**Product**
A miniature servo actuator with a hollow shaft: motor, reduction gear, output bearing and position feedback in one housing.

**Who needs it**
Builders of small robot wrists, inspection heads and dispensing machines. They bolt the tool straight to the actuator and lead an air hose or fibre through its axis.

**Ratings**
- Torque: 4.8 N m peak, 2.0 N m continuous, on an aluminium plate of 150 x 150 x 6 mm
- Speed: 60 rpm peak, endless rotation
- Reduction: 100 to 1, as the drives are already set
- Payload: 20 kg, balanced about the axis
- Load on the output: 200 N axial, and 1,163 N radial at the output face
- No play at the output; position steps finer than 0.001°
- Splash-proof to IP44

**Size**
- At most 55 mm from output face to rear
- At most 72 mm across, cable outlet included
- At most 450 g without loose leads
- Clear bore of at least 5.5 mm

**Must fit**
- Machine: face 50 mm square, four M3 on a 58 mm circle, fixed spigot 49 mm h7, 5 mm long with its undercut
- Tool: six M3 on a 25.5 mm circle, output spigot 33.5 mm h7, at least 2.5 mm proud; output face 13 mm ahead of the mounting face
- Drive: three phases from 100 to 230 V mains, up to 0.5 A peak; 5 V feedback with A, B, index and three commutation signals, in pairs
- Cables: shielded, 5.5 mm with 4 cores and 7 mm with 14 cores, leaving rearwards

**Volume and cost**
- 3,000 a year
- A premium product: precision and small size come first, but cost decides between equal solutions

**Not needed**
- A holding brake; machines with hanging loads have their own

# The design

**What the loads ask for**

The radial load sets the bearing. If the rollers stand 12.9 mm behind the output face, 1,163 N at that face tilts them with 1,163 x 0.0129 = 15 N m. The motor has to turn at 60 x 100 = 6,000 rpm. At a gear efficiency of 72%, 4.8 N m needs 4.8 / (100 x 0.72) = 0.067 N m from it.

**A hundred to one around a hole**

A planetary stage of 10 to 1 needs a ring nine times its sun. A sun round a hollow shaft is at least 10 mm across, so the ring is 90 mm, in a 50 mm frame. Three stages of 4.64 to 1 fit the width, but add up the play of three sets of meshes.

A strain wave gear does it in one stage. A cup with 200 teeth rolls in a ring with 202, which gives 200 / 2 = 100, and many teeth mesh at once. Its teeth have module 0.1, finer than our hobs can cut, so cup, ring gear, cam and flexible bearing are bought as a matched set made to order, rated 2.4 N m and 4.8 N m peak.

Six M2 screws alone would not hold the cup. At about 900 N each, for class 8.8, and a friction of 0.15 they carry 6 x 900 x 0.15 x 5.5 mm = 4.5 N m. Three 2 mm dowels on the same 11 mm circle take the torque, at 4,800 / (3 x 5.5) = 291 N each, or 93 MPa in shear.

**One bearing inside a 49 mm spigot**

Two thin ball bearings of 35 x 47 x 7 mm would take 14 mm of length and leave 1 mm of wall inside the spigot, with no room for screws. A single crossed roller bearing takes 10 mm, with the boss that carries the seal holder.

Thirty-six rollers of 3 mm fill 108 of the 110 mm round a 35 mm circle. Each touches the inner race over 2.0 mm, so their static rating is about 44 x (1 - 2.12/35) x 36 x 2.0 x 3 x cos 45° = 6.3 kN. The equivalent load is 1,163 + 2 x 15/0.035 + 0.44 x 200 = 2.1 kN, so the factor is 3.0.

The inner race is ground into the output flange. The outer ring is split at the roller plane, so that the rollers can be laid in. Its front half is also the 49 mm spigot, which passes radial load straight into the machine. All races are 100Cr6, hardened and ground. Front race and ring gear both centre on the one ground outside of the rear race, with 0.006 mm of play, so the cast housing has no part in aligning the gear.

Eight M2 screws on a 43 mm circle hold this unit in the housing. Tilt and axial load together put 4 x 15 / (8 x 0.043) + 200/8 = 199 N on the worst one, against about 900 N of preload.

**A still path through a fast shaft**

A hose lying in the motor shaft would rub at 6,000 rpm. A steel sleeve, 6.2 mm inside and 6.97 mm outside, is therefore bonded into the output flange and turns at output speed. The motor shaft of 42CrMo4 has a 7.5 mm bore and clears it by 0.26 mm a side. An acetal bush in the rear cover leaves only 0.065 mm, so it guides the sleeve's rear end before the shaft can touch it.

Two 10 x 15 x 4 mm ball bearings carry the shaft, one on each side of the cam. A wave spring preloads them with 23 N.

**A flat motor**

Twelve teeth and ten poles suit one coil a tooth and give 60 small cogging steps a turn. The stack is 42 mm across, 26 mm in the bore and only 6 mm long; the air gap is 0.3 mm. With 110 turns of 0.14 mm wire a coil, I estimate 0.14 N m/A, still to be tested. Peak torque is then 0.14 x 0.48 A x 100 x 0.72 = 4.84 N m.

At 6,000 rpm the winding generates 0.14 x 628 / √3 = 51 V between lines, and its 28 ohms add 12 V. The winding's inductance comes on top, and a 100 V supply leaves room for it. Continuous torque needs 0.20 A and makes 3 x 14 x 0.2² = 1.7 W of copper heat, which leaves through the bonded stack and the aluminium housing.

The rotor yoke is a cup that reaches 4.1 mm over the boss with the shaft seal. Set behind that boss, it would bring the length to at least 52.6 mm.

**Reading the motor, not the output**

Steps of 0.001° at the output would need 90,000 lines there, 1.4 µm apart on a 40 mm circle. A 2,000-line disc on the motor shaft gives 2,000 x 4 x 100 = 800,000 steps a turn, or 0.00045°. The price is that errors of the gear go unseen.

The disc runs 0.45 mm from its mask. A shoulder in the partition stops the rotor after 0.15 mm of travel; I estimate 0.35 mm with the bearings' own play, which leaves 0.1 mm at the drawn sizes. Whether the tolerances of spacers, detector and hub use that up has to be worked out before release.

The drive reads six signals in pairs, and the detector alone can't send them down the cable. Two line drivers of four channels each are soldered to the board outside the disc, 0.6 mm clear of its rim. Into 100 ohms a pair takes about 3.1 V / 100 = 31 mA. With 20 mA for the lamp and an estimated 20 mA for the detector, the board draws 6 x 31 + 40 = 226 mA at 5 V. The drivers turn 6 x 0.031 x (5 - 3.1) = 0.35 W into heat, which warms each by about 20 K. The two supply cores of 0.08 mm² lose 0.1 V a metre, and the drivers need 4.5 V, so from a full 5 V the cable may be 5 m long.

**Cables at the side**

A 15 mm cable box on the rear would make the actuator 63.5 mm long. It sits on the side instead, split through the cables' axes. A cast wall separates motor cores from encoder cores, ribs grip the jackets, and the earth core has the most slack, so that it tears last. Both circuits end in keyed plugs.

**Keeping grease in and water out**

A sprung lip seal runs on the output spigot, in a pressed stainless holder. A second seal keeps grease from the motor, and a third closes the cover round the sleeve. Three O-rings, a foam gasket under the box, rubber grommets round the cables and liquid gasket in the seams of cover and lid do the rest.

**How the pieces are made at 3,000 a year**

Housing, cover and both box halves are die-cast in A380. That asks for draft: 0.5° outside on the body and 1.5° on the box. Seats, joint faces, threads and most screw holes are machined afterwards. Round pieces are turned, and pieces that align the gear have their pilots and bearing seats finished in one holding. Laminations are stamped, and coil formers are moulded in PBT-GF30.

**Assembly and service**

The stator is bonded into the housing. Output bearing and gear are built as one unit on the bench, where four screws close the bearing so that its drag can be tried. The wave generator goes in last, with its shaft turning slowly. The unit enters from the front, then the seal holder is pressed on. Encoder, cover, sleeve and cable box follow.

To reach the encoder, the cable box is loosened first, because its gasket also presses on the cover's side; then two screws and a knife through the liquid gasket open the cover. The gear is harder to reach: its screws lie under the pressed seal holder.

**Check against the brief**

- Peak torque 4.8 N m: to be tested. The sum gives 4.84 at 0.48 A, close to the drive's 0.5 A, and the gear set has no margin above 4.8.
- Continuous torque 2.0 N m: to be tested on the plate.
- 60 rpm: to be tested at peak torque; about 63 V needed before the winding's inductance.
- Endless rotation: met; the output has no stop and carries no cable.
- 100 to 1: met.
- 20 kg, 200 N and 1,163 N: met by calculation in bearing and screws. With the axis level, the payload's centre may lie 63 mm ahead of the output face before its 196 N tilts the bearing with 15 N m. Tilt stiffness is to be tested.
- No play: to be tested.
- Steps: met, 0.00045°.
- IP44: to be tested.
- Length: met, 48.5 mm. Width over the box: met, 64.75 mm.
- Mass: met, 400 g.
- Bore: met, 6.2 mm.
- Machine, tool and cable interfaces: met; the output spigot is 3 mm proud.
- Drive interface: all six signals leave in pairs. They need 0.23 A at 5 V, and whether the drive gives that is still to be confirmed. The line drivers' temperature at continuous torque and the winding's insulation on 230 V mains are to be tested.
- Cost: not costed.

Known weak spots are the made-to-order gear set, whose maker must still confirm the torque ratings for the shorter cup, and the shaft preload. With all tolerances against it I estimate 14 N, against 12 N of thrust from the cam; this is to be tested.

design.py (build123d, millimetres) builds the pieces and their assembly, and ends with product, the parts list, where each made piece names the folder of its shop programs. Its other words: bodies: what moves as one, the first standing still; joins: how the copies of a body hold; joints: a tree, each at 0 in the pose drawn; couples: gears, screws, belts and cables; cables: drawn only; order: each copy with the way it comes from, and how far; show: about six seconds of the product at work; stands: false if it is held, hung or bolted down; mounted: what a wall, door or bench holds; yearly: how many are made in a year; spec: the ratings, loads, sizes and flows of such a product; drives: what moves each axis; tools: tool points with their payload; unit: two parts of one bought reducer or screw; tolerances: datums, sizes and fits that matter, by piece. Part 1 of 2:

FILE: design.py
"""Hollow-shaft servo actuator, 50 mm frame, 100 to 1.

The pieces on the axis are built along z, and z is their station: the distance behind the output face.
The cable box stands at -x, the label lies at -y.
"""

import math

from build123d import *


# ---- Fits and threads
EDGE = 0.3  # lead-in chamfer
PRESS, WIDE_PRESS = 0.03, 0.05  # interference on the diameter, of small and of large seats
SEAL_PRESS, LIP_PRESS = 0.15, 0.06  # of a lip seal's rubber rim, and of its lip as it is drawn
SLIP, WIDE_SLIP = 0.03, 0.05  # play of a close pilot and of a loose one, taken off the shaft
REGISTER = 0.006  # play of the ground and fine-bored pilots that centre the gear, taken off the shaft
BEARING_PRESS, SEAT_PLAY = 0.01, 0.008  # m5 journals, G5 seats in which the outer rings slide
BOND = 0.06  # play of a bonded seat, taken off the shaft
DRAFT = 0.5  # degrees, outside of housing and cover
CORE_DRAFT = 3  # degrees, in the die castings' pockets; the cover's room and cored holes have half
CAST_R = 0.6  # their inside corners
PITCH = {2: 0.4, 2.5: 0.45, 3: 0.5}
TAP_DRILL = {2: 1.6, 2.5: 2.05, 3: 2.5}
TAP_LEAD = 2  # pitches of unfinished thread at a tap's tip; the threads' depths below are of full thread
CLEARANCE = {2: 2.2, 2.5: 2.9, 3: 3.4}
DRILL_POINT = 118

# ---- Stations
HOLDER_Z = 3  # face of the seal holder
SPIGOT_Z = 8  # start of the ground spigot
ROLLER_Z = 12.9  # plane of the rollers
MOUNT_Z = 13  # mounting face
FLANGE_Z = 23  # back of the mounting flange
SEAM_Z = 38.5  # joint of housing and cover
LENGTH = 48.5

# ---- Housing
SIDE = 50
CORNER_D = 66
MOUNT_PCD, MOUNT_HOLE = 58, CLEARANCE[3]  # for four M3 screws
LOBE, RELIEF_R, LOBE_R = 33.5, 3.75, 1  # width left between the corner reliefs, their inside and outside radii
PAD_X = 24.75  # milled side under the cable box
RING_SEAT_D, RING_SEAT_Z = 48, 18  # seat of the gear unit
WAIST_D = 39
STATOR_D = 42
BASE_D, BASE_Z = 43, 37  # seat of the encoder base
WIRE_NOTCH_W, WIRE_NOTCH_Y, WIRE_NOTCH_Z = 6, -4.2, 33.5  # way of the encoder cores
SOCKET_SLOT, SOCKET_SLOT_R, SOCKET_Z = (8.4, 4.4), 1.7, 24.3  # seat of the motor socket
RING_SCREWS, RING_PCD, RING_THREAD = 8, 43, 4.7  # M2, they hold the gear unit in the housing
RING_SCREW_START = 180 / RING_SCREWS
CLOSING_SCREWS, TIP_ROOM_D, TIP_ROOM_DEPTH = 4, 2.5, 0.6  # M2, they close the gear unit; room for their tips

# ---- Rear cover
COVER_SCREWS = [(21.7, 12.5), (-21.7, -12.5)]  # M2.5
COVER_NOTCH_R, COVER_NOTCH_Z, COVER_THREAD = 4, 43.8, 5.2
COVER_EDGE_R = 0.6
COVER_ROOM_D, COVER_ROOM_Z, COVER_BOSS_R = 42.4, 47.1, 5.1
COVER_PILOT_D, COVER_PILOT_Z = 43.1, 39.6  # fits over the encoder base
COVER_WIRE_X, COVER_WIRE_Y = -23.2, (-9, 10)  # room for the encoder cores; on both sides, so that the cover fits either way
COVER_HUB_D, COVER_HUB_Z, COVER_HOLE_D = 14.4, 44.3, 7.5

# ---- Cable box: its own z points away from the body and starts at the split, its own y to the rear
BOX, BOX_HALF_H, BOX_Z, BOX_R = 30, 7.5, 32.5, 0.8
BOX_DRAFT = 1.5
BOX_SCREW_SQUARE, BOX_THREAD = 25, 4  # M2.5
BOX_NOTCH, BOX_NOTCH_DEPTH, BOX_NOTCH_R = 5.6, 2.5, 2.8
BOX_WALL, BOX_FLOOR, BOX_BOSS, BOX_CLAMP_Y = 1.8, 1.5, 7, 6.5
GASKET_T, GASKET_GAP, GASKET_W, GASKET_NOTCH = 1, 0.7, 3.2, 5.3  # free and squeezed thickness, web, corner cut
GASKET_SPAN, GASKET_R = 29.6, 0.5
STOP_SIDE, STOP_D = 4.8, 4.2  # pads that limit the gasket's squeeze
BASE_SCREWS, BASE_THREAD = [(-9.5, 3), (9.5, 3)], 3.6  # M2, they hold the box down near the cables
DIVIDER_AT, DIVIDER_T = (0.3, -4.7), 1.2  # corner of the earthed wall between the motor's cores and the encoder's
CORE_WINDOW_AT, CORE_WINDOW = (4.8, 1.5), (4.6, 8)  # the encoder plug passes it lengthwise
EARTH_AT, EARTH_WINDOW = (-3.9, 2.3), (6.6, 9.2)  # M3 in the housing itself, it holds nothing but the earth tag
CABLE_X = 6.25
ENCODER_CABLE_D, MOTOR_CABLE_D, CABLE_PLAY = 7, 5.5, 0.2
GROMMET_Y, GROMMET_L, GROMMET_WALL, GROMMET_SQUEEZE = 9.2, 3, 1.4, 0.2
GRIP_Y, GRIP_W, GRIP_BITE = 13, 1.2, 0.3  # rib that bites the jacket and takes a pull off the plugs

# ---- Output flange and crossed roller bearing
OUTPUT_D = 33.5  # h7
OUTPUT_HOLES, OUTPUT_PCD, OUTPUT_THREAD = 6, 25.5, 5  # M3
OUTPUT_RECESS_D, OUTPUT_RECESS_Z = 13, 0.5
PORT_SINK_D, PORT_THREAD = 6, 6.2  # two grease ports, closed by M2.5 screws
ROLLERS, ROLLER_PCD, ROLLER_D, ROLLER_L = 36, 35, 3, 2.85  # count and size
RACE_GAP, RACE_RELIEF = 0.6, 0.8  # between the rings on the radius; groove for the grinding wheel
RACE_START_Z, RACE_END_Z = 8.5, 15.7
CUP_ROOM_D = 21.2
CUP_RELIEF_W, CUP_RELIEF_DEPTH = 3.2, 0.6  # leaves the cup's floor 1 mm to flex in
SPIGOT_D = 49  # h7
UNDERCUT_Z, UNDERCUT_SLOPE = 11.7, 0.5  # groove at the spigot's root
REAR_RING_D, REAR_RING_END_Z = 46.4, 16  # one ground diameter centres both the front race and the ring gear
SKIRT_L = 1.5  # of these two, round the rear race
RING_BOSS_D, RING_BOSS_Z = 38.4, 6  # carries the seal holder
RING_SINK_D, RING_SINK_Z = 4.2, 10.2
HOLDER_D = 48.5
OUTPUT_SEAL_D, OUTPUT_SEAL_W = 46.5, 2.8

# ---- Sleeve
BORE_D = 6.2
SLEEVE_D, SLEEVE_END_Z = 7, 48.3
COLLAR_D, COLLAR_Z = 8, 1.5
BUSH_BORE, BUSH_W = 7.1, 1.5  # carries the sleeve's rear end in the cover

# ---- Strain wave gear of size 8, greased for life. Its teeth have module 0.1 and the shop's finest hob 0.3, so the set is bought.
# It is made to order: a flanged ring gear, a shorter cup with a wider boss, and a hollow cam that is ground and matched to its flexible bearing
CUP_TEETH, RING_TEETH = 200, 202
RATIO = CUP_TEETH / (RING_TEETH - CUP_TEETH)
CUP_BORE_D, CUP_WALL, TOOTH_H = 19.9, 0.15, 0.15
CUP_Z, CUP_BOSS_D, CUP_BOSS_T, CUP_PILOT_D = 6, 14.4, 1.5, 8
CUP_SCREWS, CUP_PCD, CUP_THREAD = 6, 11, 2.9  # M2
DOWELS, DOWEL_D, DOWEL_L, DOWEL_Z = 3, 2, 4, 3.4  # ISO 2338, between the screws; they carry the output torque
DOWEL_DRILL, DOWEL_DRILLED, DOWEL_REAMED = 1.9, 3.6, 3
GEAR_Z, GEAR_W = 17, 4  # the ring gear's teeth
GEAR_STEP_D, GEAR_HUB_D = 38.8, 24  # the face that carries the partition, and the hub that centres it
GEAR_SCREWS, GEAR_PCD = 6, 30  # M2, they pass outside the rotor
GEAR_BACK_Z = GEAR_Z + GEAR_W
CAM_MAJOR, CAM_MINOR, CAM_BORE, CAM_Z, CAM_W = 14.7, 14.3, 10.5, 17.5, 3
CAM_PRESS = 0.025  # of an h6 seat in the cam's H6 bore, it carries the motor's torque; the oval is ground on an arbor as tight as that seat
CAM_BALLS, CAM_BALL_D, CAM_BALL_PCD = 21, 1.6, 17.2

# ---- Clamp ring, partition and motor shaft
BEARING_BORE, BEARING_D, BEARING_W = 10, 15, 4  # ISO 15 bearing 6700
FRONT_BEARING_Z, REAR_BEARING_Z = 12, 22
CLAMP_D, CLAMP_ROOM_D, CLAMP_FLOOR_Z, CLAMP_PILOT_Z, CLAMP_SINK_D = 17.6, 13.7, 9.5, 4.4, 3.9
PARTITION_Z, PARTITION_BACK_Z, PARTITION_STEP_Z = 19, 22.8, 24.2
PARTITION_STEP_D, PARTITION_BOSS_D, PARTITION_LIP_D = 25, 18.4, 12.4
PARTITION_RELIEF_Z, PARTITION_SINK_D, PARTITION_SINK_Z = 21.6, 4.2, 20.7
WASHER_Z, WASHER_H, WASHER_T, WASHER_D, WASHER_BORE = REAR_BEARING_Z + BEARING_W, 0.8, 0.23, 14, 12
WASHER_WAVES = 3.5  # in each of its two turns
WASHER_SEAT_D, END_FLOAT = 14.2, 0.15  # a shoulder round the washer stops the rotor before the code disc can reach its mask
SHAFT_SEAL_D, SHAFT_SEAL_Z, SHAFT_SEAL_W = 14, 27.6, 3
SLEEVE_SEAL_D, SLEEVE_SEAL_W = 11, 2
FACE_RING_BORE, FACE_RING_CORD, FACE_GROOVE_W, FACE_GROOVE_DEPTH = 37, 1, 1.6, 0.75  # metric O-ring
GEAR_RING_BORE = 34  # metric O-ring of the same cord, between ring gear and partition
WAIST_RING_BORE, WAIST_RING_CORD, WAIST_GROOVE_Z, WAIST_GROOVE_W = 36.5, 1.5, 19.9, 2  # metric O-ring
SHAFT_BORE_D, SHOULDER_D, CAM_COLLAR_D, CAM_COLLAR_Z = 7.5, 11.4, 15.6, 21.2
RETAINER_BORE, RETAINER_D, RETAINER_T = 10.1, 15.4, 0.8  # shuts the flexible bearing in against the cam's collar
YOKE_SEAT_D, YOKE_SEAT_Z, HUB_SEAT_D, HUB_SEAT_Z, SHAFT_END_Z = 9.2, 31, 9, 35.5, 43.2

# ---- Motor
POLES, SLOTS = 10, 12
STACK_Z, LAMINATIONS, LAMINATION_T = 27.5, 12, 0.5
STACK_L = LAMINATIONS * LAMINATION_T
STATOR_BORE_D, SHOE_D, SLOT_D, TOOTH_W, SLOT_MOUTH, SLOT_R = 26, 28, 37, 3, 2, 0.4
KEY_D, KEY_R, KEYWAY_W = 1.5, 20.2, 1.6  # ISO 8752 pins in two keyways of the stack
STATOR_KEY_ANGLE, STATOR_KEY_Z, STATOR_KEY_L = 180, 29.5, 4  # through the housing's wall, it clocks the stator
BASE_KEY_ANGLE, BASE_KEY_L = 90, 8  # it clocks the encoder base to the stator
FORMER_T, FORMER_H, FORMER_D, FORMER_DRAFT = 1.2, 2.5, 38.7, 1
TURNS, WIRE_D = 110, 0.14  # 0.14 N m/A, and 28 ohms between lines
COIL_X, COIL_BUILD, SLOT_PAPER = (14.3, 17.9), 1.3, 0.2
FILM_T, FILM = 0.25, (26.4, 38.4)  # between the coils' heads and the metal that they face: bore, outside
# All coils are wound alike. Each phase runs from its pin of the socket to the star point through (tooth, sense):
# 1 enters a coil at its start, -1 at its finish
PHASES = {-1: [(4, -1), (5, 1), (10, 1), (11, -1)], 0: [(6, 1), (7, -1), (0, -1), (1, 1)], 1: [(8, -1), (9, 1), (2, 1), (3, -1)]}
LINK_R, LINK_ANGLE = 17.2, 3  # where a coil's start and finish leave its head, each side of its middle
COIL_HEAD_Z = STACK_Z - FORMER_T - COIL_BUILD
AIR_GAP, MAGNET_Z, MAGNET_L = 0.3, 27.3, 6.4
YOKE_D, YOKE_BORE_D, YOKE_Z, YOKE_RIM_D, YOKE_HUB_D = 22, 19.2, 26.5, 23.6, 13

# ---- Encoder
BASE_T, BASE_HOLE_D, BASE_FLAT_X = 2.5, 16, -19.5
TRACK_R, LAMP_D = 11, 4
SPACERS, SPACER_PCD, SPACER_D, SPACER_L, SPACER_THREAD = 3, 35, 4.5, 4.8, 5.1  # M2
SPACER_PILOT_D, SPACER_FOOT, SPACER_NOSE = 3, 2.2, 0.8  # the foot is pressed into the base, the nose locates the board
HUB_D, DISC_D, DISC_BORE_D, DISC_Z, DISC_T = 15, 25.6, 12, 42, 0.7  # the disc runs 0.45 from its mask
HUB_END_Z, HUB_FLATS, HUB_FLATS_Z = 43.8, 10.8, 42.9  # a key on the flats turns the hub to set the commutation
SET_SCREW_Z, SET_SCREW_ANGLE = 40.4, 60  # M2
DETECTOR, DETECTOR_T, MASK, MASK_T = 5, 0.9, 3.4, 0.25
DRIVER, DRIVER_LEADS, DRIVER_PLACES = (4.4, 5, 1.2), (6.4, 4.9, 0.15), [(0, 15.9), (0, -15.9)]  # TSSOP-16, outside the disc
BOARD_D, BOARD_HOLE_D, BOARD_T, BOARD_SCALLOP_R = 41, 15, 1, 5.8
BOARD_Z = BASE_Z + BASE_T + SPACER_L  # the side with the parts, which faces the disc
HEADER_H, HEADER_DEPTH, PLUG_OUT = 2.9, 4.25, 2  # JST SH side-entry header and its plug
ENCODER_HEADER, ENCODER_PINS = (-17.6, 1, 180), 14  # middle of the mouth and the way that it faces
LAMP_HEADER, LAMP_PINS = (11.5, -11.5, 45), 2

# ---- Label and leads
LABEL, LABEL_T, LABEL_Z, LABEL_R = (30, 18), 0.1, 27, 1
MOTOR_CORE_D, ENCODER_CORE_D, LINK_D = 1.2, 0.6, 0.6
MOTOR_PIN_PITCH, MOTOR_SOCKET_L, MOTOR_PLUG_OUT = 2, 5, 2.5
TAG_T, TAG_TAIL, TAGS = 0.3, 3, {2: (4.2, 2.2, 2.6), 3: (5.5, 3, 3.3)}  # ring, tail's width, to its bend of 45 degrees
LOCK_WASHERS = {2: (2.1, 4.4, 0.5), 3: (3.1, 6.2, 0.8)}  # DIN 127 B: bore, outside, thickness
BAG_AT, BAG_ANGLE, BAG_T, BAG_FOLDS = (28, 98), 54, 8, 5
BAG_ROWS = [(0, 11), (34, 16), (70, 16), (92, 20), (112, 27), (130, 30)]  # along, wide

ENCODER_COIL = [
    (-29.5, 59, 30.5), (-20, 71, 28.5), (-5, 81, 25), (14, 90, 21), (35, 97, 17.5), (55, 104, 16), (74, 112, 16.5), (91, 123, 18),
    (104, 139, 20.5), (114, 163, 21.5), (118, 194, 17.5), (114, 224, 13), (103, 251, 9), (86, 275, 5.5), (63, 291, 4), (33, 298, 3.5),
    (-2, 288, 3.5), (-33, 268, 3.5), (-60, 243, 3.5), (-85, 215, 3.5), (-104, 181, 3.5), (-115, 147, 3.5), (-113, 120, 3.5), (-99, 99, 3.5),
    (-74, 82, 3.5), (-46, 74, 3.5), (-12, 72, 3.5), (18, 78, 4), (44, 85, 5), (65, 91, 7), (86, 101, 9), (105, 116, 9.5), (115, 139, 9.5),
    (116, 170, 10.5), (107, 198, 12), (91, 225, 13), (72, 252, 15), (47, 278, 17), (18, 292, 17), (-13, 293, 13.5), (-54, 282, 7.5),
    (-95, 259, 4), (-123, 233, 3.5), (-145, 200, 3.5), (-157, 166, 3.5), (-159, 130, 3.5), (-149, 102, 3.5), (-131, 81, 3.5),
    (-108, 65, 3.5), (-83, 54, 3.5), (-59, 53, 3.5), (-22, 54, 3.5), (11, 58, 3.5), (39, 68, 3.5), (65, 79, 4), (89, 92, 5), (109, 111, 5),
    (122, 137, 4.5), (129, 169, 4), (127, 206, 3.5), (111, 233, 3.5), (87, 255, 3.5), (54, 273, 4.5), (14, 279, 9.5), (-22, 270, 15.5),
    (-55, 255, 14.5), (-88, 234, 11), (-112, 206, 9), (-125, 176, 9.5), (-130, 148, 9.5), (-124, 122, 9), (-109, 101, 9.5), (-87, 85, 10),
    (-61, 75, 10.5), (-35, 72, 11), (-9, 76, 9.5), (12, 85, 6.5), (28, 97, 4),
]
MOTOR_COIL = [
    (-28, 60, 19.5), (-13, 72, 20.5), (5, 80, 21), (26, 86, 21), (46, 93, 21.5), (66, 102, 22.5), (86, 116, 24.5), (98, 134, 25.5),
    (108, 158, 25), (112, 188, 21), (108, 219, 15), (95, 245, 11), (75, 261, 10), (48, 271, 10.5), (16, 274, 14.5), (-14, 268, 19),
    (-48, 255, 20.5), (-79, 238, 18), (-108, 216, 15.5), (-132, 188, 9.5), (-145, 153, 4), (-142, 119, 3), (-126, 91, 3), (-104, 72, 3),
    (-78, 62, 3), (-50, 59, 5), (-21, 59, 7.5), (8, 62, 8.5), (38, 70, 9.5), (63, 81, 11.5), (80, 92, 14), (98, 111, 15.5),
    (108, 136, 14.5), (107, 165, 17), (97, 197, 19), (81, 224, 19.5), (61, 251, 20), (36, 273, 21), (6, 285, 21), (-25, 285, 19.5),
    (-58, 279, 17.5), (-92, 263, 15), (-123, 241, 12), (-149, 213, 9.5), (-168, 178, 8), (-173, 142, 7.5), (-163, 112, 8), (-142, 87, 9),
    (-117, 70, 10.5), (-89, 61, 13), (-61, 61, 15), (-38, 65, 15.5), (-9, 72, 14), (20, 82, 10.5), (46, 93, 6), (73, 105, 3),
    (95, 122, 3.5), (109, 146, 7.5), (110, 177, 15), (103, 209, 19), (89, 242, 17.5), (70, 271, 14), (46, 291, 11.5), (21, 294, 10.5),
    (-6, 284, 9.5), (-34, 264, 9.5), (-62, 245, 9.5), (-94, 227, 4), (-119, 198, 3), (-127, 162, 3), (-127, 127, 3), (-115, 98, 3),
    (-93, 79, 3), (-66, 67, 3), (-36, 63, 3), (-4, 64, 3), (27, 71, 3), (55, 81, 3), (80, 94, 3), (101, 111, 3), (115, 135, 3),
    (121, 167, 6), (113, 199, 11), (93, 230, 8.5), (66, 255, 7.5), (39, 265, 9.5), (7, 267, 14), (-28, 258, 18.5), (-61, 242, 18.5),
    (-91, 223, 17), (-115, 197, 16), (-129, 166, 16), (-130, 129, 15), (-122, 100, 11), (-103, 79, 8), (-76, 65, 8.5), (-44, 56, 10.5),
    (-11, 52, 9.5), (18, 55, 8), (46, 64, 6.5), (71, 75, 6), (94, 87, 5),
]
BRAID = [(109, 97, 3.5), (121, 103, 4), (131, 107, 4)]
CORE_ENDS = {"white": ((137, 114, 5), (141, 119, 5)), "yellow": ((139, 114, 3), (142, 119, 3)),
             "green": ((141, 112, 3), (146, 115, 3)), "brown": ((140, 110, 1), (146, 113, 1))}  # end of the sheath, tinned tip

# ---- Turned sections: (diameter, station) of each corner, with its chamfer if it has one
RACE_V = ROLLER_D * math.sqrt(2)  # diagonal of the rollers' square track
INNER_RACE_D, OUTER_RACE_D = ROLLER_PCD - RACE_GAP, ROLLER_PCD + RACE_GAP
RACE_HALF_W = (RACE_V - RACE_GAP) / 2

OUTPUT_OUTSIDE = [(OUTPUT_D, 0, EDGE), (OUTPUT_D, RACE_START_Z), (INNER_RACE_D, RACE_START_Z + (INNER_RACE_D - OUTPUT_D) / 2)]
OUTPUT_RACE = [
    (INNER_RACE_D, ROLLER_Z - RACE_HALF_W), (ROLLER_PCD - RACE_V + RACE_RELIEF, ROLLER_Z - RACE_RELIEF / 2),
    (ROLLER_PCD - RACE_V, ROLLER_Z - RACE_RELIEF / 2), (ROLLER_PCD - RACE_V, ROLLER_Z + RACE_RELIEF / 2),
    (ROLLER_PCD - RACE_V + RACE_RELIEF, ROLLER_Z + RACE_RELIEF / 2), (INNER_RACE_D, ROLLER_Z + RACE_HALF_W)]
OUTPUT_INSIDE = [
    (CUP_ROOM_D, RACE_END_Z, EDGE), (CUP_ROOM_D, CUP_Z), (CUP_PILOT_D, CUP_Z, 0.2), (CUP_PILOT_D, CLAMP_PILOT_Z - EDGE),
    (SLEEVE_D, CLAMP_PILOT_Z - EDGE)]
OUTPUT_MOUTH = [
    (SLEEVE_D, COLLAR_Z, 0.2), (COLLAR_D, COLLAR_Z), (COLLAR_D, OUTPUT_RECESS_Z, EDGE),
    (OUTPUT_RECESS_D, OUTPUT_RECESS_Z), (OUTPUT_RECESS_D, 0, 0.2)]
OUTPUT_SECTION = [*OUTPUT_OUTSIDE, *OUTPUT_RACE, (INNER_RACE_D, RACE_END_Z, EDGE), *OUTPUT_INSIDE, *OUTPUT_MOUTH]

UNIT_D, SKIRT_END_Z = RING_SEAT_D - SLIP, ROLLER_Z + SKIRT_L
FRONT_RING_SECTION = [
    (OUTER_RACE_D, RING_BOSS_Z, 0.2), (RING_BOSS_D + WIDE_PRESS, RING_BOSS_Z, 0.2), (RING_BOSS_D + WIDE_PRESS, SPIGOT_Z),
    (SPIGOT_D, SPIGOT_Z, 0.2), (SPIGOT_D, UNDERCUT_Z), (UNIT_D, UNDERCUT_Z + UNDERCUT_SLOPE), (UNIT_D, SKIRT_END_Z, 0.15),
    (REAR_RING_D, SKIRT_END_Z, 0.15), (REAR_RING_D, ROLLER_Z), (ROLLER_PCD + RACE_V, ROLLER_Z), (OUTER_RACE_D, ROLLER_Z - RACE_HALF_W)]
REAR_RING_SECTION = [
    (ROLLER_PCD + RACE_V, ROLLER_Z), (REAR_RING_D - REGISTER, ROLLER_Z, 0.2), (REAR_RING_D - REGISTER, REAR_RING_END_Z, 0.2),
    (OUTER_RACE_D, REAR_RING_END_Z, 0.2), (OUTER_RACE_D, ROLLER_Z + RACE_HALF_W)]
GEAR_SECTION = [
    (CUP_ROOM_D, REAR_RING_END_Z), (REAR_RING_D, REAR_RING_END_Z), (REAR_RING_D, REAR_RING_END_Z - SKIRT_L, 0.2),
    (UNIT_D, REAR_RING_END_Z - SKIRT_L), (UNIT_D, RING_SEAT_Z, EDGE), (GEAR_STEP_D, RING_SEAT_Z), (GEAR_STEP_D, PARTITION_Z, EDGE),
    (GEAR_HUB_D - REGISTER, PARTITION_Z), (GEAR_HUB_D - REGISTER, GEAR_BACK_Z, EDGE), (CUP_BORE_D, GEAR_BACK_Z, 0.6), (CUP_BORE_D, GEAR_Z),
    (CUP_ROOM_D, GEAR_Z)]
HOLDER_SECTION = [
    (OUTPUT_SEAL_D, HOLDER_Z, EDGE), (HOLDER_D, HOLDER_Z, EDGE), (HOLDER_D, SPIGOT_Z, 0.2), (RING_BOSS_D, SPIGOT_Z, EDGE),
    (RING_BOSS_D, RING_BOSS_Z), (OUTPUT_SEAL_D, RING_BOSS_Z)]
SLEEVE_SECTION = [
    (BORE_D, OUTPUT_RECESS_Z, 0.2), (COLLAR_D - 0.2, OUTPUT_RECESS_Z), (COLLAR_D - 0.2, COLLAR_Z), (SLEEVE_D - SLIP, COLLAR_Z),
    (SLEEVE_D - SLIP, SLEEVE_END_Z, 0.15), (BORE_D, SLEEVE_END_Z)]
BUSH_Z = COVER_HUB_Z + SLEEVE_SEAL_W
BUSH_SECTION = [
    (BUSH_BORE, BUSH_Z, EDGE), (SLEEVE_SEAL_D + WIDE_PRESS, BUSH_Z), (SLEEVE_SEAL_D + WIDE_PRESS, BUSH_Z + BUSH_W, EDGE), (BUSH_BORE, BUSH_Z + BUSH_W)]
BEARING_SEAT_D, CLAMP_PILOT_D = BEARING_D + SEAT_PLAY, CUP_PILOT_D - REGISTER
CLAMP_SECTION = [
    (SLEEVE_D, CLAMP_PILOT_Z), (CLAMP_PILOT_D, CLAMP_PILOT_Z, 0.15), (CLAMP_PILOT_D, CUP_Z + CUP_BOSS_T),
    (CUP_BOSS_D, CUP_Z + CUP_BOSS_T), (CLAMP_D, CLAMP_FLOOR_Z), (CLAMP_D, FRONT_BEARING_Z + BEARING_W, EDGE),
    (BEARING_SEAT_D, FRONT_BEARING_Z + BEARING_W, EDGE), (BEARING_SEAT_D, FRONT_BEARING_Z), (CLAMP_ROOM_D, FRONT_BEARING_Z),
    (CLAMP_ROOM_D, CLAMP_FLOOR_Z), (SLEEVE_D, CLAMP_FLOOR_Z, 0.2)]
PARTITION_END_Z = SHAFT_SEAL_Z + SHAFT_SEAL_W
PARTITION_OUTSIDE = [
    (WAIST_D - 0.1, PARTITION_Z, 0.2), (WAIST_D - 0.1, PARTITION_BACK_Z, 0.2), (PARTITION_STEP_D, PARTITION_BACK_Z),
    (PARTITION_STEP_D, PARTITION_STEP_Z, EDGE), (PARTITION_BOSS_D, PARTITION_STEP_Z), (PARTITION_BOSS_D, PARTITION_END_Z, EDGE)]
PARTITION_SEAL_SEAT = [(SHAFT_SEAL_D, PARTITION_END_Z, EDGE), (SHAFT_SEAL_D, SHAFT_SEAL_Z), (PARTITION_LIP_D, SHAFT_SEAL_Z)]
PARTITION_INSIDE = [
    (PARTITION_LIP_D, WASHER_Z + WASHER_H), (WASHER_SEAT_D, WASHER_Z + WASHER_H), (WASHER_SEAT_D, WASHER_Z + END_FLOAT),
    (BEARING_SEAT_D, WASHER_Z + END_FLOAT), (BEARING_SEAT_D, PARTITION_RELIEF_Z, EDGE), (GEAR_HUB_D, PARTITION_RELIEF_Z), (GEAR_HUB_D, PARTITION_Z, EDGE)]
PARTITION_SECTION = [*PARTITION_OUTSIDE, *PARTITION_SEAL_SEAT, *PARTITION_INSIDE]
JOURNAL_D, CAM_SEAT_D, CAM_SEAT_Z, HUB_JOURNAL_D = BEARING_BORE + BEARING_PRESS, CAM_BORE + CAM_PRESS, CAM_Z + 0.2, HUB_SEAT_D - REGISTER
SHAFT_FRONT_SEATS = [(JOURNAL_D, FRONT_BEARING_Z, EDGE), (JOURNAL_D, CAM_SEAT_Z - EDGE), (CAM_SEAT_D, CAM_SEAT_Z), (CAM_SEAT_D, CAM_Z + CAM_W)]
SHAFT_COLLAR = [(CAM_COLLAR_D, CAM_Z + CAM_W, 0.1), (CAM_COLLAR_D, CAM_COLLAR_Z), (SHOULDER_D, CAM_COLLAR_Z), (SHOULDER_D, REAR_BEARING_Z)]
SHAFT_REAR_SEATS = [
    (JOURNAL_D, REAR_BEARING_Z), (JOURNAL_D, YOKE_SEAT_Z, 0.15), (YOKE_SEAT_D + PRESS, YOKE_SEAT_Z), (YOKE_SEAT_D + PRESS, HUB_SEAT_Z - EDGE),
    (HUB_JOURNAL_D, HUB_SEAT_Z), (HUB_JOURNAL_D, SHAFT_END_Z, EDGE)]
SHAFT_SECTION = [(SHAFT_BORE_D, FRONT_BEARING_Z, 0.2), *SHAFT_FRONT_SEATS, *SHAFT_COLLAR, *SHAFT_REAR_SEATS, (SHAFT_BORE_D, SHAFT_END_Z, 0.2)]
RETAINER_SECTION = [
    (RETAINER_BORE, FRONT_BEARING_Z + BEARING_W), (SHOULDER_D, FRONT_BEARING_Z + BEARING_W), (SHOULDER_D, CAM_Z - RETAINER_T),
    (RETAINER_D, CAM_Z - RETAINER_T), (RETAINER_D, CAM_Z, 0.1), (RETAINER_BORE, CAM_Z, EDGE)]
YOKE_SECTION = [
    (YOKE_BORE_D, YOKE_Z, EDGE), (YOKE_RIM_D, YOKE_Z, 0.2), (YOKE_RIM_D, MAGNET_Z), (YOKE_D, MAGNET_Z), (YOKE_D, MAGNET_Z + MAGNET_L, EDGE),
    (YOKE_HUB_D, MAGNET_Z + MAGNET_L), (YOKE_HUB_D, HUB_SEAT_Z, EDGE), (YOKE_SEAT_D, HUB_SEAT_Z, 0.2), (YOKE_SEAT_D, YOKE_SEAT_Z, 0.1),
    (YOKE_BORE_D, YOKE_SEAT_Z)]
HUB_NOSE_D = DISC_BORE_D - 0.1  # the disc is centred on it by its tracks before the glue sets
HUB_SECTION = [
    (HUB_SEAT_D, HUB_SEAT_Z, EDGE), (HUB_D, HUB_SEAT_Z, EDGE), (HUB_D, DISC_Z), (HUB_NOSE_D, DISC_Z),
    (HUB_NOSE_D, HUB_END_Z, EDGE), (HUB_SEAT_D, HUB_END_Z, 0.2)]
SPACER_FOOT_D, SPACER_NOSE_D, SPACER_TOP = SPACER_PILOT_D + PRESS, SPACER_PILOT_D - WIDE_SLIP, SPACER_L + SPACER_NOSE
SPACER_SECTION = [
    (TAP_DRILL[2], -SPACER_FOOT), (SPACER_FOOT_D, -SPACER_FOOT, 0.2), (SPACER_FOOT_D, 0), (SPACER_D, 0), (SPACER_D, SPACER_L),
    (SPACER_NOSE_D, SPACER_L), (SPACER_NOSE_D, SPACER_TOP, 0.15), (TAP_DRILL[2], SPACER_TOP)]
BASE_SECTION = [
    (BASE_HOLE_D, BASE_Z, 0.2), (BASE_D + WIDE_PRESS, BASE_Z, EDGE), (BASE_D + WIDE_PRESS, BASE_Z + BASE_T, EDGE),
    (BASE_HOLE_D, BASE_Z + BASE_T, 0.2)]
HOUSING_SECTION = [
    (CORNER_D, MOUNT_Z), (RING_SEAT_D, MOUNT_Z, EDGE), (RING_SEAT_D, RING_SEAT_Z), (WAIST_D, RING_SEAT_Z, EDGE), (WAIST_D, STACK_Z),
    (STATOR_D, STACK_Z), (STATOR_D, BASE_Z, 0.2), (BASE_D, BASE_Z), (BASE_D, SEAM_Z, EDGE), (CORNER_D, SEAM_Z)]

# ---- Places
BODY = Location((0, 0, SIDE / 2), (-90, 0, 0))
BOX_PLANE = Plane(origin=(-PAD_X - BOX_HALF_H, 0, BOX_Z), x_dir=(0, -1, 0), z_dir=(-1, 0, 0))
BOX_PLACE = BODY * BOX_PLANE.location
BOX_CORNERS = [(x * BOX_SCREW_SQUARE / 2, y * BOX_SCREW_SQUARE / 2) for y in (-1, 1) for x in (-1, 1)]  # the front pair first
BOX_FLOOR_Z = -BOX_HALF_H + GASKET_GAP + BOX_FLOOR
BOX_CABLES = [(CABLE_X, ENCODER_CABLE_D), (-CABLE_X, MOTOR_CABLE_D)]
FLIP = Rot(180, 0, 0)
UP = (Align.CENTER, Align.CENTER, Align.MIN)
DOWN = (Align.CENTER, Align.CENTER, Align.MAX)


def polar(radius, angle):
    return radius * math.cos(math.radians(angle)), radius * math.sin(math.radians(angle))


def bolt_circle(pcd, count, start=0):
    return [polar(pcd / 2, start + k * 360 / count) for k in range(count)]


MOUNT_PLACES = bolt_circle(MOUNT_PCD, 4, 45)
RING_PLACES = bolt_circle(RING_PCD, RING_SCREWS, RING_SCREW_START)
CLOSING_PLACES = bolt_circle(RING_PCD, CLOSING_SCREWS, 45)
OUTPUT_PLACES = bolt_circle(OUTPUT_PCD, OUTPUT_HOLES)
PORT_PLACES = bolt_circle(OUTPUT_PCD, 2, 90)
CUP_PLACES = bolt_circle(CUP_PCD, CUP_SCREWS, 30)
DOWEL_PLACES = bolt_circle(CUP_PCD, DOWELS)
GEAR_PLACES = bolt_circle(GEAR_PCD, GEAR_SCREWS)
SPACER_PLACES = bolt_circle(SPACER_PCD, SPACERS)
BASE_KEY_PLACE = polar(KEY_R, BASE_KEY_ANGLE)


# ---- Sketches and cutters that several pieces share
def chamfered(corners):
    """The points of a closed turned section, with its chamfers worked out."""
    points = []
    for k, (d, z, *chamfer_size) in enumerate(corners):
        if not chamfer_size:
            points.append((d, z))
            continue
        for other_d, other_z, *_ in (corners[k - 1], corners[(k + 1) % len(corners)]):
            share = chamfer_size[0] / math.hypot((other_d - d) / 2, other_z - z)
            points.append((d + share * (other_d - d), z + share * (other_z - z)))
    return points


def half_section(corners):
    with BuildSketch(Plane.XZ) as section:
        Polygon(*[(d / 2, z) for d, z in chamfered(corners)], align=None)
    return section.sketch


def tap_depth(size, thread):
    """How far the tap's tip goes to leave that depth of full thread."""
    return thread + TAP_LEAD * PITCH[size]


def drill_depth(size, thread):
    """Full-diameter depth of the drilled hole under a blind thread."""
    return tap_depth(size, thread) + 1.5 * PITCH[size] + 0.05


def point_length(d):
    return d / 2 / math.tan(math.radians(DRILL_POINT / 2))


def blind_hole(d, finished, core, drilled):
    """From z = 0 downward: drilled to core, then tapped or reamed to d."""
    with BuildPart() as hole:
        revolve(half_section([(0, 0), (d, 0), (d, -finished), (core, -finished), (core, -drilled), (0, -drilled - point_length(core))]), Axis.Z)
    return hole.part


def tapped_hole(size, thread):
    return blind_hole(size, tap_depth(size, thread), TAP_DRILL[size], drill_depth(size, thread))


def drawn_in(depth, angle=DRAFT):
    return depth * math.tan(math.radians(angle))


def body_outline(z):
    """The body's outline behind the mounting flange, as its draft leaves it at station z."""
    less = drawn_in(z - MOUNT_Z)
    with BuildSketch(Plane.XY.offset(z)) as outline:
        Rectangle(SIDE - 2 * less, LOBE - 2 * less)
        Rectangle(LOBE - 2 * less, SIDE - 2 * less)
        corners = outline.vertices().sort_by_distance((0, 0, 0))
        fillet(corners[:4], RELIEF_R + less)
        fillet([v for v in outline.vertices() if abs(v.X) + abs(v.Y) > (SIDE + LOBE) / 2 - 1], LOBE_R - less)
    return outline.sketch


def cam_outline(z):
    shift = (CAM_MAJOR - CAM_MINOR) / 2 / (2 - math.sqrt(2))
    radii = CAM_MAJOR / 2 - shift, CAM_MINOR / 2 + shift
    x, y = shift + radii[0] / math.sqrt(2), radii[0] / math.sqrt(2)
    points = [(x, -y), (x, y), (-x, y), (-x, -y)]
    with BuildSketch(Plane.XY.offset(z)) as oval:
        with BuildLine():
            for k in range(4):
                RadiusArc(points[k], points[(k + 1) % 4], -radii[k % 2])
        make_face()
    return oval.sketch


def toothed_outline(z, teeth, root_d, tip_d):
    step = 360 / teeth
    with BuildSketch(Plane.XY.offset(z)) as outline:
        Polygon(*[polar(d / 2, (k + share) * step) for k in range(teeth) for d, share in ((root_d, 0), (tip_d, 0.35), (tip_d, 0.65))], align=None)
    return outline.sketch


# ---- Housing and cover, die-cast
def housing_skin(front=MOUNT_Z, back=SEAM_Z):
    with BuildPart() as skin:
        with BuildSketch(Plane.XY.offset(front)):
            side = SIDE - 2 * drawn_in(front - MOUNT_Z)
            Rectangle(side, side)
        extrude(amount=FLANGE_Z - front, taper=DRAFT)
        extrude(body_outline(FLANGE_Z), amount=back - FLANGE_Z, taper=DRAFT)
    return skin.part


def wire_notch():
    with BuildPart() as notch:
        with BuildSketch(Plane.YZ.offset(-SIDE / 2 - 1)) as mouth:
            with Locations((WIRE_NOTCH_Y, WIRE_NOTCH_Z)):
                high = 2 * (SEAM_Z - WIRE_NOTCH_Z)
                Trapezoid(WIRE_NOTCH_W, high, 90 + CORE_DRAFT, align=(Align.CENTER, Align.MIN))
            fillet(mouth.vertices().group_by(Axis.Y)[0], 1)
        extrude(amount=SIDE / 4)
    return notch.part


def make_housing():
    pad = BOX_PLANE.offset(-BOX_HALF_H)
    with BuildPart() as housing:
        add(housing_skin())
        split(bisect_by=pad, keep=Keep.BOTTOM)
        revolve(half_section(HOUSING_SECTION), Axis.Z, mode=Mode.INTERSECT)
        add(wire_notch(), mode=Mode.SUBTRACT)
        with Locations(*MOUNT_PLACES):
            Cylinder(MOUNT_HOLE / 2, FLANGE_Z + 1, align=UP, mode=Mode.SUBTRACT)
        with Locations(*[Pos(x, y, RING_SEAT_Z) * FLIP for x, y in RING_PLACES]):
            add(tapped_hole(2, RING_THREAD), mode=Mode.SUBTRACT)
        with Locations(*[Pos(x, y, RING_SEAT_Z) * FLIP for x, y in CLOSING_PLACES]):
            Cylinder(TIP_ROOM_D / 2, TIP_ROOM_DEPTH, align=DOWN, mode=Mode.SUBTRACT)
        with Locations(*[(x, y, SEAM_Z) for x, y in COVER_SCREWS]):
            add(tapped_hole(2.5, COVER_THREAD), mode=Mode.SUBTRACT)
        with Locations(*[pad.location * Pos(x, y) for x, y in BOX_CORNERS[:2]]):
            add(tapped_hole(2.5, BOX_THREAD), mode=Mode.SUBTRACT)
        with Locations(*[pad.location * Pos(x, y) for x, y in BASE_SCREWS]):
            add(tapped_hole(2, BASE_THREAD), mode=Mode.SUBTRACT)
        with BuildSketch(pad):
            with Locations((0, SOCKET_Z - BOX_Z)):
                RectangleRounded(*SOCKET_SLOT, SOCKET_SLOT_R)
            with Locations((0, STATOR_KEY_Z - BOX_Z)):
                Circle(KEY_D / 2)
            with Locations(EARTH_AT):
                Circle(3 / 2)
        extrude(amount=-SIDE / 4, mode=Mode.SUBTRACT)
    return housing.part


def cover_shell(front=SEAM_Z):
    """The cover as it leaves the die."""
    with BuildPart() as shell:
        extrude(body_outline(front), amount=LENGTH - front)
        draft(shell.faces().filter_by(Plane.XY, reverse=True), Plane.XY.offset(front), DRAFT)
        fillet(shell.edges().group_by(Axis.Z)[-1], COVER_EDGE_R)
        for x, y in COVER_SCREWS:
            with BuildSketch(Plane.XY.offset(LENGTH)):
                with Locations((x + math.copysign(COVER_NOTCH_R, x), y + math.copysign(COVER_NOTCH_R, y))):
                    RectangleRounded(4 * COVER_NOTCH_R, 4 * COVER_NOTCH_R, COVER_NOTCH_R)
            extrude(amount=COVER_NOTCH_Z - LENGTH, taper=CORE_DRAFT, mode=Mode.SUBTRACT)
        with BuildSketch(Plane.XY.offset(front)) as room:
            Circle(COVER_ROOM_D / 2)
            with Locations(*[(side * COVER_WIRE_X / 2, side * sum(COVER_WIRE_Y) / 2) for side in (1, -1)]):
                Rectangle(-COVER_WIRE_X, COVER_WIRE_Y[1] - COVER_WIRE_Y[0])
            with Locations(*COVER_SCREWS):
                Circle(COVER_BOSS_R, mode=Mode.SUBTRACT)
            fillet([v for v in room.vertices() if abs(v.Y) > 5], 0.8)
        extrude(amount=COVER_ROOM_Z - front, taper=CORE_DRAFT / 2, mode=Mode.SUBTRACT)
        with BuildSketch(Plane.XY.offset(COVER_ROOM_Z)):
            Circle(COVER_HUB_D / 2)
        extrude(amount=COVER_HUB_Z - COVER_ROOM_Z, taper=CORE_DRAFT)
        fillet(shell.edges().filter_by_position(Axis.Z, COVER_ROOM_Z, COVER_ROOM_Z).filter_by(lambda e: e.bounding_box().size.Z < 0.01), CAST_R)
    return shell.part


def make_cover():
    with BuildPart() as cover:
        add(cover_shell())
        for d, mouth, floor in ((COVER_PILOT_D, SEAM_Z, COVER_PILOT_Z), (SLEEVE_SEAL_D, COVER_HUB_Z, BUSH_Z + BUSH_W)):
            seat = half_section([(0, mouth), (d + 2 * EDGE, mouth), (d, mouth + EDGE), (d, floor), (0, floor)])
            revolve(seat, Axis.Z, mode=Mode.SUBTRACT)
        Cylinder(COVER_HOLE_D / 2, LENGTH, align=UP, mode=Mode.SUBTRACT)
        with Locations(*COVER_SCREWS):
            Cylinder(CLEARANCE[2.5] / 2, LENGTH, align=UP, mode=Mode.SUBTRACT)
    return cover.part


# ---- Cable box, die-cast
def box_half(high, inside):
    """One half of the cable box, from the split upward: a shell with two rooms, and the cables' seats with grommet pocket and gripping rib."""
    span = BOX - 2 * BOX_WALL
    with BuildPart() as half:
        with BuildSketch():
            RectangleRounded(BOX, BOX, BOX_R)
        extrude(amount=high, taper=BOX_DRAFT)
        with BuildSketch() as room:
            with Locations((0, (BOX_CLAMP_Y - span / 2) / 2)):
                Rectangle(span, BOX_CLAMP_Y + span / 2)
            with GridLocations(BOX, BOX, 2, 2):
                Rectangle(2 * BOX_BOSS, 2 * BOX_BOSS, mode=Mode.SUBTRACT)
            with Locations(DIVIDER_AT):
                Rectangle(DIVIDER_T, BOX, align=Align.MIN, mode=Mode.SUBTRACT)
                Rectangle(BOX, DIVIDER_T, align=Align.MIN, mode=Mode.SUBTRACT)
            fillet(room.vertices(), 1.2)
        extrude(amount=inside, taper=CORE_DRAFT, mode=Mode.SUBTRACT)
        fillet(half.edges().group_by(Axis.Z)[-2], CAST_R)
        for x, d in BOX_CABLES:
            hole, pocket, rib = d + CABLE_PLAY, d + 2 * (GROMMET_WALL - GROMMET_SQUEEZE), d - 2 * GRIP_BITE
            near, far = GROMMET_Y - GROMMET_L / 2 - 0.2, GROMMET_Y + GROMMET_L / 2 + 0.2
            seat = half_section([(0, BOX_CLAMP_Y - 1), (hole, BOX_CLAMP_Y - 1), (hole, near - 0.1), (pocket, near), (pocket, far), (hole, far + 0.1),
                                 (hole, GRIP_Y - GRIP_W / 2), (rib, GRIP_Y - GRIP_W / 4), (rib, GRIP_Y + GRIP_W / 4), (hole, GRIP_Y + GRIP_W / 2),
                                 (hole, BOX), (0, BOX)])
            with Locations(Location((x, 0, 0), (-90, 0, 0))):
                add(revolve(seat, Axis.Z, mode=Mode.PRIVATE), mode=Mode.SUBTRACT)
    return half.part


def make_box_lid():
    floor = BOX_HALF_H - BOX_NOTCH_DEPTH
    with BuildPart() as lid:
        add(box_half(BOX_HALF_H, BOX_HALF_H - BOX_FLOOR))
        with BuildSketch(Plane.XY.offset(BOX_HALF_H)):
            with GridLocations(BOX, BOX, 2, 2):
                RectangleRounded(2 * BOX_NOTCH, 2 * BOX_NOTCH, BOX_NOTCH_R)
        extrude(amount=-BOX_NOTCH_DEPTH, taper=CORE_DRAFT, mode=Mode.SUBTRACT)
        with Locations(*BOX_CORNERS):
            Cone(CLEARANCE[2.5] / 2 + drawn_in(floor, CORE_DRAFT / 2), CLEARANCE[2.5] / 2, floor, align=UP, mode=Mode.SUBTRACT)
    return lid.part


def box_base_shell():
    """The box's base as it leaves the die."""
    high, inset = BOX_HALF_H - GASKET_GAP, drawn_in(BOX_HALF_H, BOX_DRAFT)
    with BuildPart() as base:
        add(mirror(box_half(high, -BOX_FLOOR_Z), Plane.XY, mode=Mode.PRIVATE))
        with BuildSketch(Plane.XY.offset(-high)):
            spread = BOX - 2 * inset - STOP_SIDE
            with GridLocations(spread, spread, 2, 2):
                RectangleRounded(STOP_SIDE, STOP_SIDE, BOX_R)
            with Locations(*BASE_SCREWS):
                Circle(STOP_D / 2)
        extrude(amount=-GASKET_GAP, taper=CORE_DRAFT)
        with BuildSketch(Plane.XY.offset(BOX_FLOOR_Z)):
            with Locations((0, SOCKET_Z - BOX_Z)):
                RectangleRounded(SOCKET_SLOT[0] + 0.6, SOCKET_SLOT[1] + 0.6, SOCKET_SLOT_R)
            with Locations(CORE_WINDOW_AT):
                RectangleRounded(*CORE_WINDOW, 1)
            with Locations((EARTH_AT[0], EARTH_AT[1] - (EARTH_WINDOW[1] - EARTH_WINDOW[0]) / 2)):
                RectangleRounded(*EARTH_WINDOW, 2)
        extrude(amount=-BOX_FLOOR, taper=CORE_DRAFT, mode=Mode.SUBTRACT)
    return base.part


def make_box_base():
    with BuildPart() as base:
        add(box_base_shell())
        for places, d in ((BOX_CORNERS[:2], CLEARANCE[2.5]), (BOX_CORNERS[2:], 2.5), (BASE_SCREWS, CLEARANCE[2])):  # the rear pair is tapped
            with Locations(*places):
                Hole(d / 2)
    return base.part


def gasket_outline():
    arm, span = BOX - 2 * GASKET_NOTCH, GASKET_SPAN
    with BuildSketch() as outline:
        Rectangle(span, arm)
        Rectangle(arm, span)
        Rectangle(span - 2 * GASKET_W, arm - 2 * GASKET_W, mode=Mode.SUBTRACT)
        Rectangle(arm - 2 * GASKET_W, span - 2 * GASKET_W, mode=Mode.SUBTRACT)
        fillet(outline.vertices(), GASKET_R)
    return outline.sketch


def make_box_gasket():
    with BuildPart() as gasket:
        extrude(gasket_outline(), amount=GASKET_T)
    return gasket.part


# ---- Output bearing
def make_output_flange():
    with BuildPart() as flange:
        revolve(half_section(OUTPUT_SECTION), Axis.Z)
        with Locations(*[Pos(x, y) * FLIP for x, y in OUTPUT_PLACES]):
            add(tapped_hole(3, OUTPUT_THREAD), mode=Mode.SUBTRACT)
        with Locations(*[Pos(x, y) * FLIP for x, y in PORT_PLACES]):
            CounterSinkHole(2.5 / 2, PORT_SINK_D / 2, PORT_THREAD, 90)
            Hole(TAP_DRILL[2.5] / 2)
        with Locations(*[(x, y, CUP_Z) for x, y in CUP_PLACES]):
            add(tapped_hole(2, CUP_THREAD), mode=Mode.SUBTRACT)
        with Locations(*[(x, y, CUP_Z) for x, y in DOWEL_PLACES]):
            add(blind_hole(DOWEL_D, DOWEL_REAMED, DOWEL_DRILL, DOWEL_DRILLED), mode=Mode.SUBTRACT)
        with BuildSketch(Plane.XY.offset(CUP_Z)):
            Circle(CUP_BOSS_D / 2 + CUP_RELIEF_W)
            Circle(CUP_BOSS_D / 2, mode=Mode.SUBTRACT)
        extrude(amount=-CUP_RELIEF_DEPTH, mode=Mode.SUBTRACT)
    return flange.part


def make_front_ring():
    with BuildPart() as ring:
        revolve(half_section(FRONT_RING_SECTION), Axis.Z)
        with Locations(*[Pos(x, y, SPIGOT_Z) * FLIP for x, y in RING_PLACES + CLOSING_PLACES]):
            CounterBoreHole(CLEARANCE[2] / 2, RING_SINK_D / 2, RING_SINK_Z - SPIGOT_Z)
    return ring.part


def make_rear_ring():
    with BuildPart() as ring:
        revolve(half_section(REAR_RING_SECTION), Axis.Z)
        with Locations(*RING_PLACES, *CLOSING_PLACES):
            Cylinder(CLEARANCE[2] / 2, LENGTH, align=UP, mode=Mode.SUBTRACT)
    return ring.part

def make_seal_holder():
    with BuildPart() as holder:
        revolve(half_section(HOLDER_SECTION), Axis.Z)
    return holder.part


def make_sleeve():
    with BuildPart() as sleeve:
        revolve(half_section(SLEEVE_SECTION), Axis.Z)
    return sleeve.part


def make_sleeve_bush():
    with BuildPart() as bush:
        revolve(half_section(BUSH_SECTION), Axis.Z)
    return bush.part


def make_roller():
    with BuildPart() as roller:
        Cylinder(ROLLER_D / 2, ROLLER_L)
        chamfer(roller.edges().filter_by(GeomType.CIRCLE), 0.2)
    return roller.part


# ---- Gear
def make_flexspline():
    """Drawn round and with straight flanks; the cam pushes its rim into the ring gear at two zones"""
    outside, back = CUP_BORE_D + 2 * CUP_WALL, GEAR_BACK_Z - EDGE
    with BuildPart() as cup:
        revolve(half_section([
            (CUP_PILOT_D, CUP_Z), (CUP_BOSS_D, CUP_Z), (CUP_BOSS_D, CUP_Z + 0.4), (outside, CUP_Z + 0.4, 0.6), (outside, back), (CUP_BORE_D, back),
            (CUP_BORE_D, CUP_Z + 0.6, 0.5), (CUP_BOSS_D, CUP_Z + 0.6), (CUP_BOSS_D, CUP_Z + CUP_BOSS_T), (CUP_PILOT_D, CUP_Z + CUP_BOSS_T, EDGE)]), Axis.Z)
        extrude(toothed_outline(GEAR_Z, CUP_TEETH, outside + 0.04, outside + 2 * TOOTH_H), amount=back - GEAR_Z, dir=(0, 0, 1))
        mouth = [(0, GEAR_Z), (CUP_BORE_D, GEAR_Z), (CUP_BORE_D, back - 0.2), (CUP_BORE_D + CUP_WALL, back), (0, back)]  # with a lead-in for the cam
        revolve(half_section(mouth), Axis.Z, mode=Mode.SUBTRACT)
        with Locations(*CUP_PLACES):
            Cylinder(CLEARANCE[2] / 2, LENGTH, align=UP, mode=Mode.SUBTRACT)
        with Locations(*DOWEL_PLACES):
            Cylinder(DOWEL_D / 2, LENGTH, align=UP, mode=Mode.SUBTRACT)
    return cup.part


def make_dowel():
    with BuildPart() as dowel:
        Cylinder(DOWEL_D / 2, DOWEL_L, align=UP)
        chamfer(dowel.edges().filter_by(GeomType.CIRCLE), 0.2)
    return dowel.part


def make_circular_spline():
    """Its skirt, its teeth and its hub are cut on one axis; the teeth have a lead-in at the rear."""
    tip = CUP_BORE_D + 2 * (CUP_WALL + TOOTH_H) + SLIP
    with BuildPart() as ring:
        revolve(half_section(GEAR_SECTION), Axis.Z)
        for bore, z in ((FACE_RING_BORE, REAR_RING_END_Z), (GEAR_RING_BORE, PARTITION_Z - FACE_GROOVE_DEPTH)):
            with BuildSketch(Plane.XY.offset(z)):
                Circle((bore + FACE_RING_CORD + FACE_GROOVE_W) / 2)
                Circle((bore + FACE_RING_CORD - FACE_GROOVE_W) / 2, mode=Mode.SUBTRACT)
            extrude(amount=FACE_GROOVE_DEPTH, mode=Mode.SUBTRACT)
        for places, d in ((RING_PLACES, CLEARANCE[2]), (CLOSING_PLACES + GEAR_PLACES, 2)):
            with Locations(*places):
                Cylinder(d / 2, LENGTH, align=UP, mode=Mode.SUBTRACT)
        extrude(toothed_outline(GEAR_Z, RING_TEETH, tip + 2 * TOOTH_H, tip), amount=GEAR_W, dir=(0, 0, 1), mode=Mode.SUBTRACT)
    return ring.part


def make_cam():
    with BuildPart() as cam:
        extrude(cam_outline(CAM_Z), amount=CAM_W, dir=(0, 0, 1))
        Cylinder(CAM_BORE / 2, LENGTH, align=UP, mode=Mode.SUBTRACT)
        chamfer(cam.edges().filter_by(GeomType.CIRCLE).group_by(SortBy.RADIUS)[0], EDGE)
    return cam.part


def make_wave_generator():
    """The flexible ball bearing, with the oval bore that the cam gives it. It comes fitted to the cam, a few microns tight."""
    track = 0.75 * CAM_BALL_D
    with BuildPart() as bearing:
        with BuildSketch(Plane.XY.offset(CAM_Z)):
            Circle((CUP_BORE_D - SLIP) / 2)
            Circle((CAM_BALL_PCD + track) / 2, mode=Mode.SUBTRACT)
            Circle((CAM_BALL_PCD - track) / 2)
        extrude(amount=CAM_W)
        chamfer(bearing.edges().filter_by(GeomType.CIRCLE).group_by(SortBy.RADIUS)[-1], EDGE)
        extrude(cam_outline(CAM_Z), amount=CAM_W, dir=(0, 0, 1), mode=Mode.SUBTRACT)
        with Locations((0, 0, CAM_Z + CAM_W / 2)):
            with PolarLocations(CAM_BALL_PCD / 2, CAM_BALLS):
                Sphere(CAM_BALL_D / 2, rotation=(0, 0, 90))
    return bearing.part


def make_clamp_ring():
    with BuildPart() as clamp:
        revolve(half_section(CLAMP_SECTION), Axis.Z)
        with Locations(*[(x, y, FRONT_BEARING_Z) for x, y in CUP_PLACES]):
            CounterBoreHole(CLEARANCE[2] / 2, CLAMP_SINK_D / 2, FRONT_BEARING_Z - CLAMP_FLOOR_Z)
    return clamp.part


def make_partition():
    with BuildPart() as partition:
        revolve(half_section(PARTITION_SECTION), Axis.Z)
        with BuildSketch(Plane.XY.offset(WAIST_GROOVE_Z)):
            Circle(WAIST_D / 2)
            Circle(WAIST_RING_BORE / 2, mode=Mode.SUBTRACT)
        extrude(amount=WAIST_GROOVE_W, mode=Mode.SUBTRACT)
        with Locations(*[(x, y, PARTITION_BACK_Z) for x, y in GEAR_PLACES]):
            CounterBoreHole(CLEARANCE[2] / 2, PARTITION_SINK_D / 2, PARTITION_BACK_Z - PARTITION_SINK_Z)
    return partition.part


def make_motor_shaft():
    with BuildPart() as shaft:
        revolve(half_section(SHAFT_SECTION), Axis.Z)
    return shaft.part


def make_cam_retainer():
    with BuildPart() as retainer:
        revolve(half_section(RETAINER_SECTION), Axis.Z)
    return retainer.part


def make_bearing_inner_ring():
    with BuildPart() as ring:
        revolve(half_section([(BEARING_BORE, 0, 0.2), (SHOULDER_D + 0.2, 0), (SHOULDER_D + 0.2, BEARING_W), (BEARING_BORE, BEARING_W, 0.2)]), Axis.Z)
    return ring.part


def make_bearing_outer_ring():
    shield, rim = SHOULDER_D + 0.24, BEARING_D - 2
    with BuildPart() as ring:
        revolve(half_section([(shield, 0.2), (rim, 0.2), (rim, 0), (BEARING_D, 0, 0.2), (BEARING_D, BEARING_W, 0.2), (rim, BEARING_W),
                              (rim, BEARING_W - 0.2), (shield, BEARING_W - 0.2)]), Axis.Z)
    return ring.part


def make_wave_washer():
    """Two turns of flat wire, crest on crest; where they touch they are drawn a hair apart"""
    wave, flanks, steps = WASHER_H / 2 - WASHER_T - 0.01, round(2 * WASHER_WAVES), 6
    levels = [base + wave * ((k + turn) % 2) for turn, base in enumerate((0, WASHER_H - WASHER_T - wave)) for k in range(flanks)]
    heights = [a + (b - a) * math.sin(math.pi / 2 * k / steps) ** 2 for a, b in zip(levels, levels[1:]) for k in range(steps)] + levels[-1:]
    rims = [Edge.make_spline([(*polar(d / 2, k * 360 / flanks / steps), z) for k, z in enumerate(heights)], parameters=list(range(len(heights))))
            for d in (WASHER_BORE, WASHER_D)]
    with BuildPart() as washer:
        extrude(Face.make_surface_from_curves(*rims), amount=WASHER_T, dir=(0, 0, 1))
    return washer.part


def make_lip_seal(shaft, seat, wide, garter=False):
    """The closed face lies on z = 0; the lip is drawn as it sits on the shaft."""
    room, outside = seat - shaft, seat + SEAL_PRESS
    lip = min(room / 2, wide)
    with BuildPart() as seal:
        revolve(half_section([
            (shaft + 0.4 * lip, 0), (outside, 0, 0.2), (outside, wide, EDGE), (outside - 0.25 * room, wide), (outside - 0.25 * room, 0.3 * wide),
            (shaft + 0.8 * lip, 0.3 * wide), (shaft + 0.7 * lip, 0.9 * wide), (shaft + 0.35 * lip, 0.9 * wide), (shaft - LIP_PRESS, 0.7 * wide),
            (shaft - LIP_PRESS, 0.62 * wide), (shaft + 0.35 * lip, 0.3 * wide)]), Axis.Z)
        if garter:
            with Locations((0, 0, 0.66 * wide)):
                Torus(shaft / 2 + 0.4 * lip, 0.12 * lip)
    return seal.part


def make_o_ring(bore, cord):
    with BuildPart() as ring:
        Torus((bore + cord) / 2, cord / 2)
    return ring.part


# ---- Motor
def star_outline(outside_d):
    """Back ring, teeth and their shoes."""
    with BuildSketch() as star:
        Circle(SHOE_D / 2)
        with PolarLocations(SHOE_D / 2, SLOTS, 180 / SLOTS):
            Rectangle(SHOE_D - STATOR_BORE_D + 2, SLOT_MOUTH, mode=Mode.SUBTRACT)
        with PolarLocations((SHOE_D + SLOT_D) / 4, SLOTS):
            Rectangle((SLOT_D - SHOE_D) / 2 + 0.8, TOOTH_W)
        with BuildSketch() as back:
            Circle(outside_d / 2)
            Circle(SLOT_D / 2, mode=Mode.SUBTRACT)
        Circle(STATOR_BORE_D / 2, mode=Mode.SUBTRACT)
        fillet([v for v in star.vertices() if abs(math.hypot(v.X, v.Y) - SLOT_D / 2) < 0.01 and abs(v.Y) > 0.01], SLOT_R)
    return star.sketch


def make_lamination():
    with BuildPart() as lamination:
        extrude(star_outline(STATOR_D - BOND), amount=LAMINATION_T)
        with BuildSketch():
            for angle in (STATOR_KEY_ANGLE, BASE_KEY_ANGLE):
                SlotCenterPoint(polar(STATOR_D / 2, angle), polar(KEY_R, angle), KEYWAY_W)
        extrude(amount=LAMINATION_T, mode=Mode.SUBTRACT)
    return lamination.part
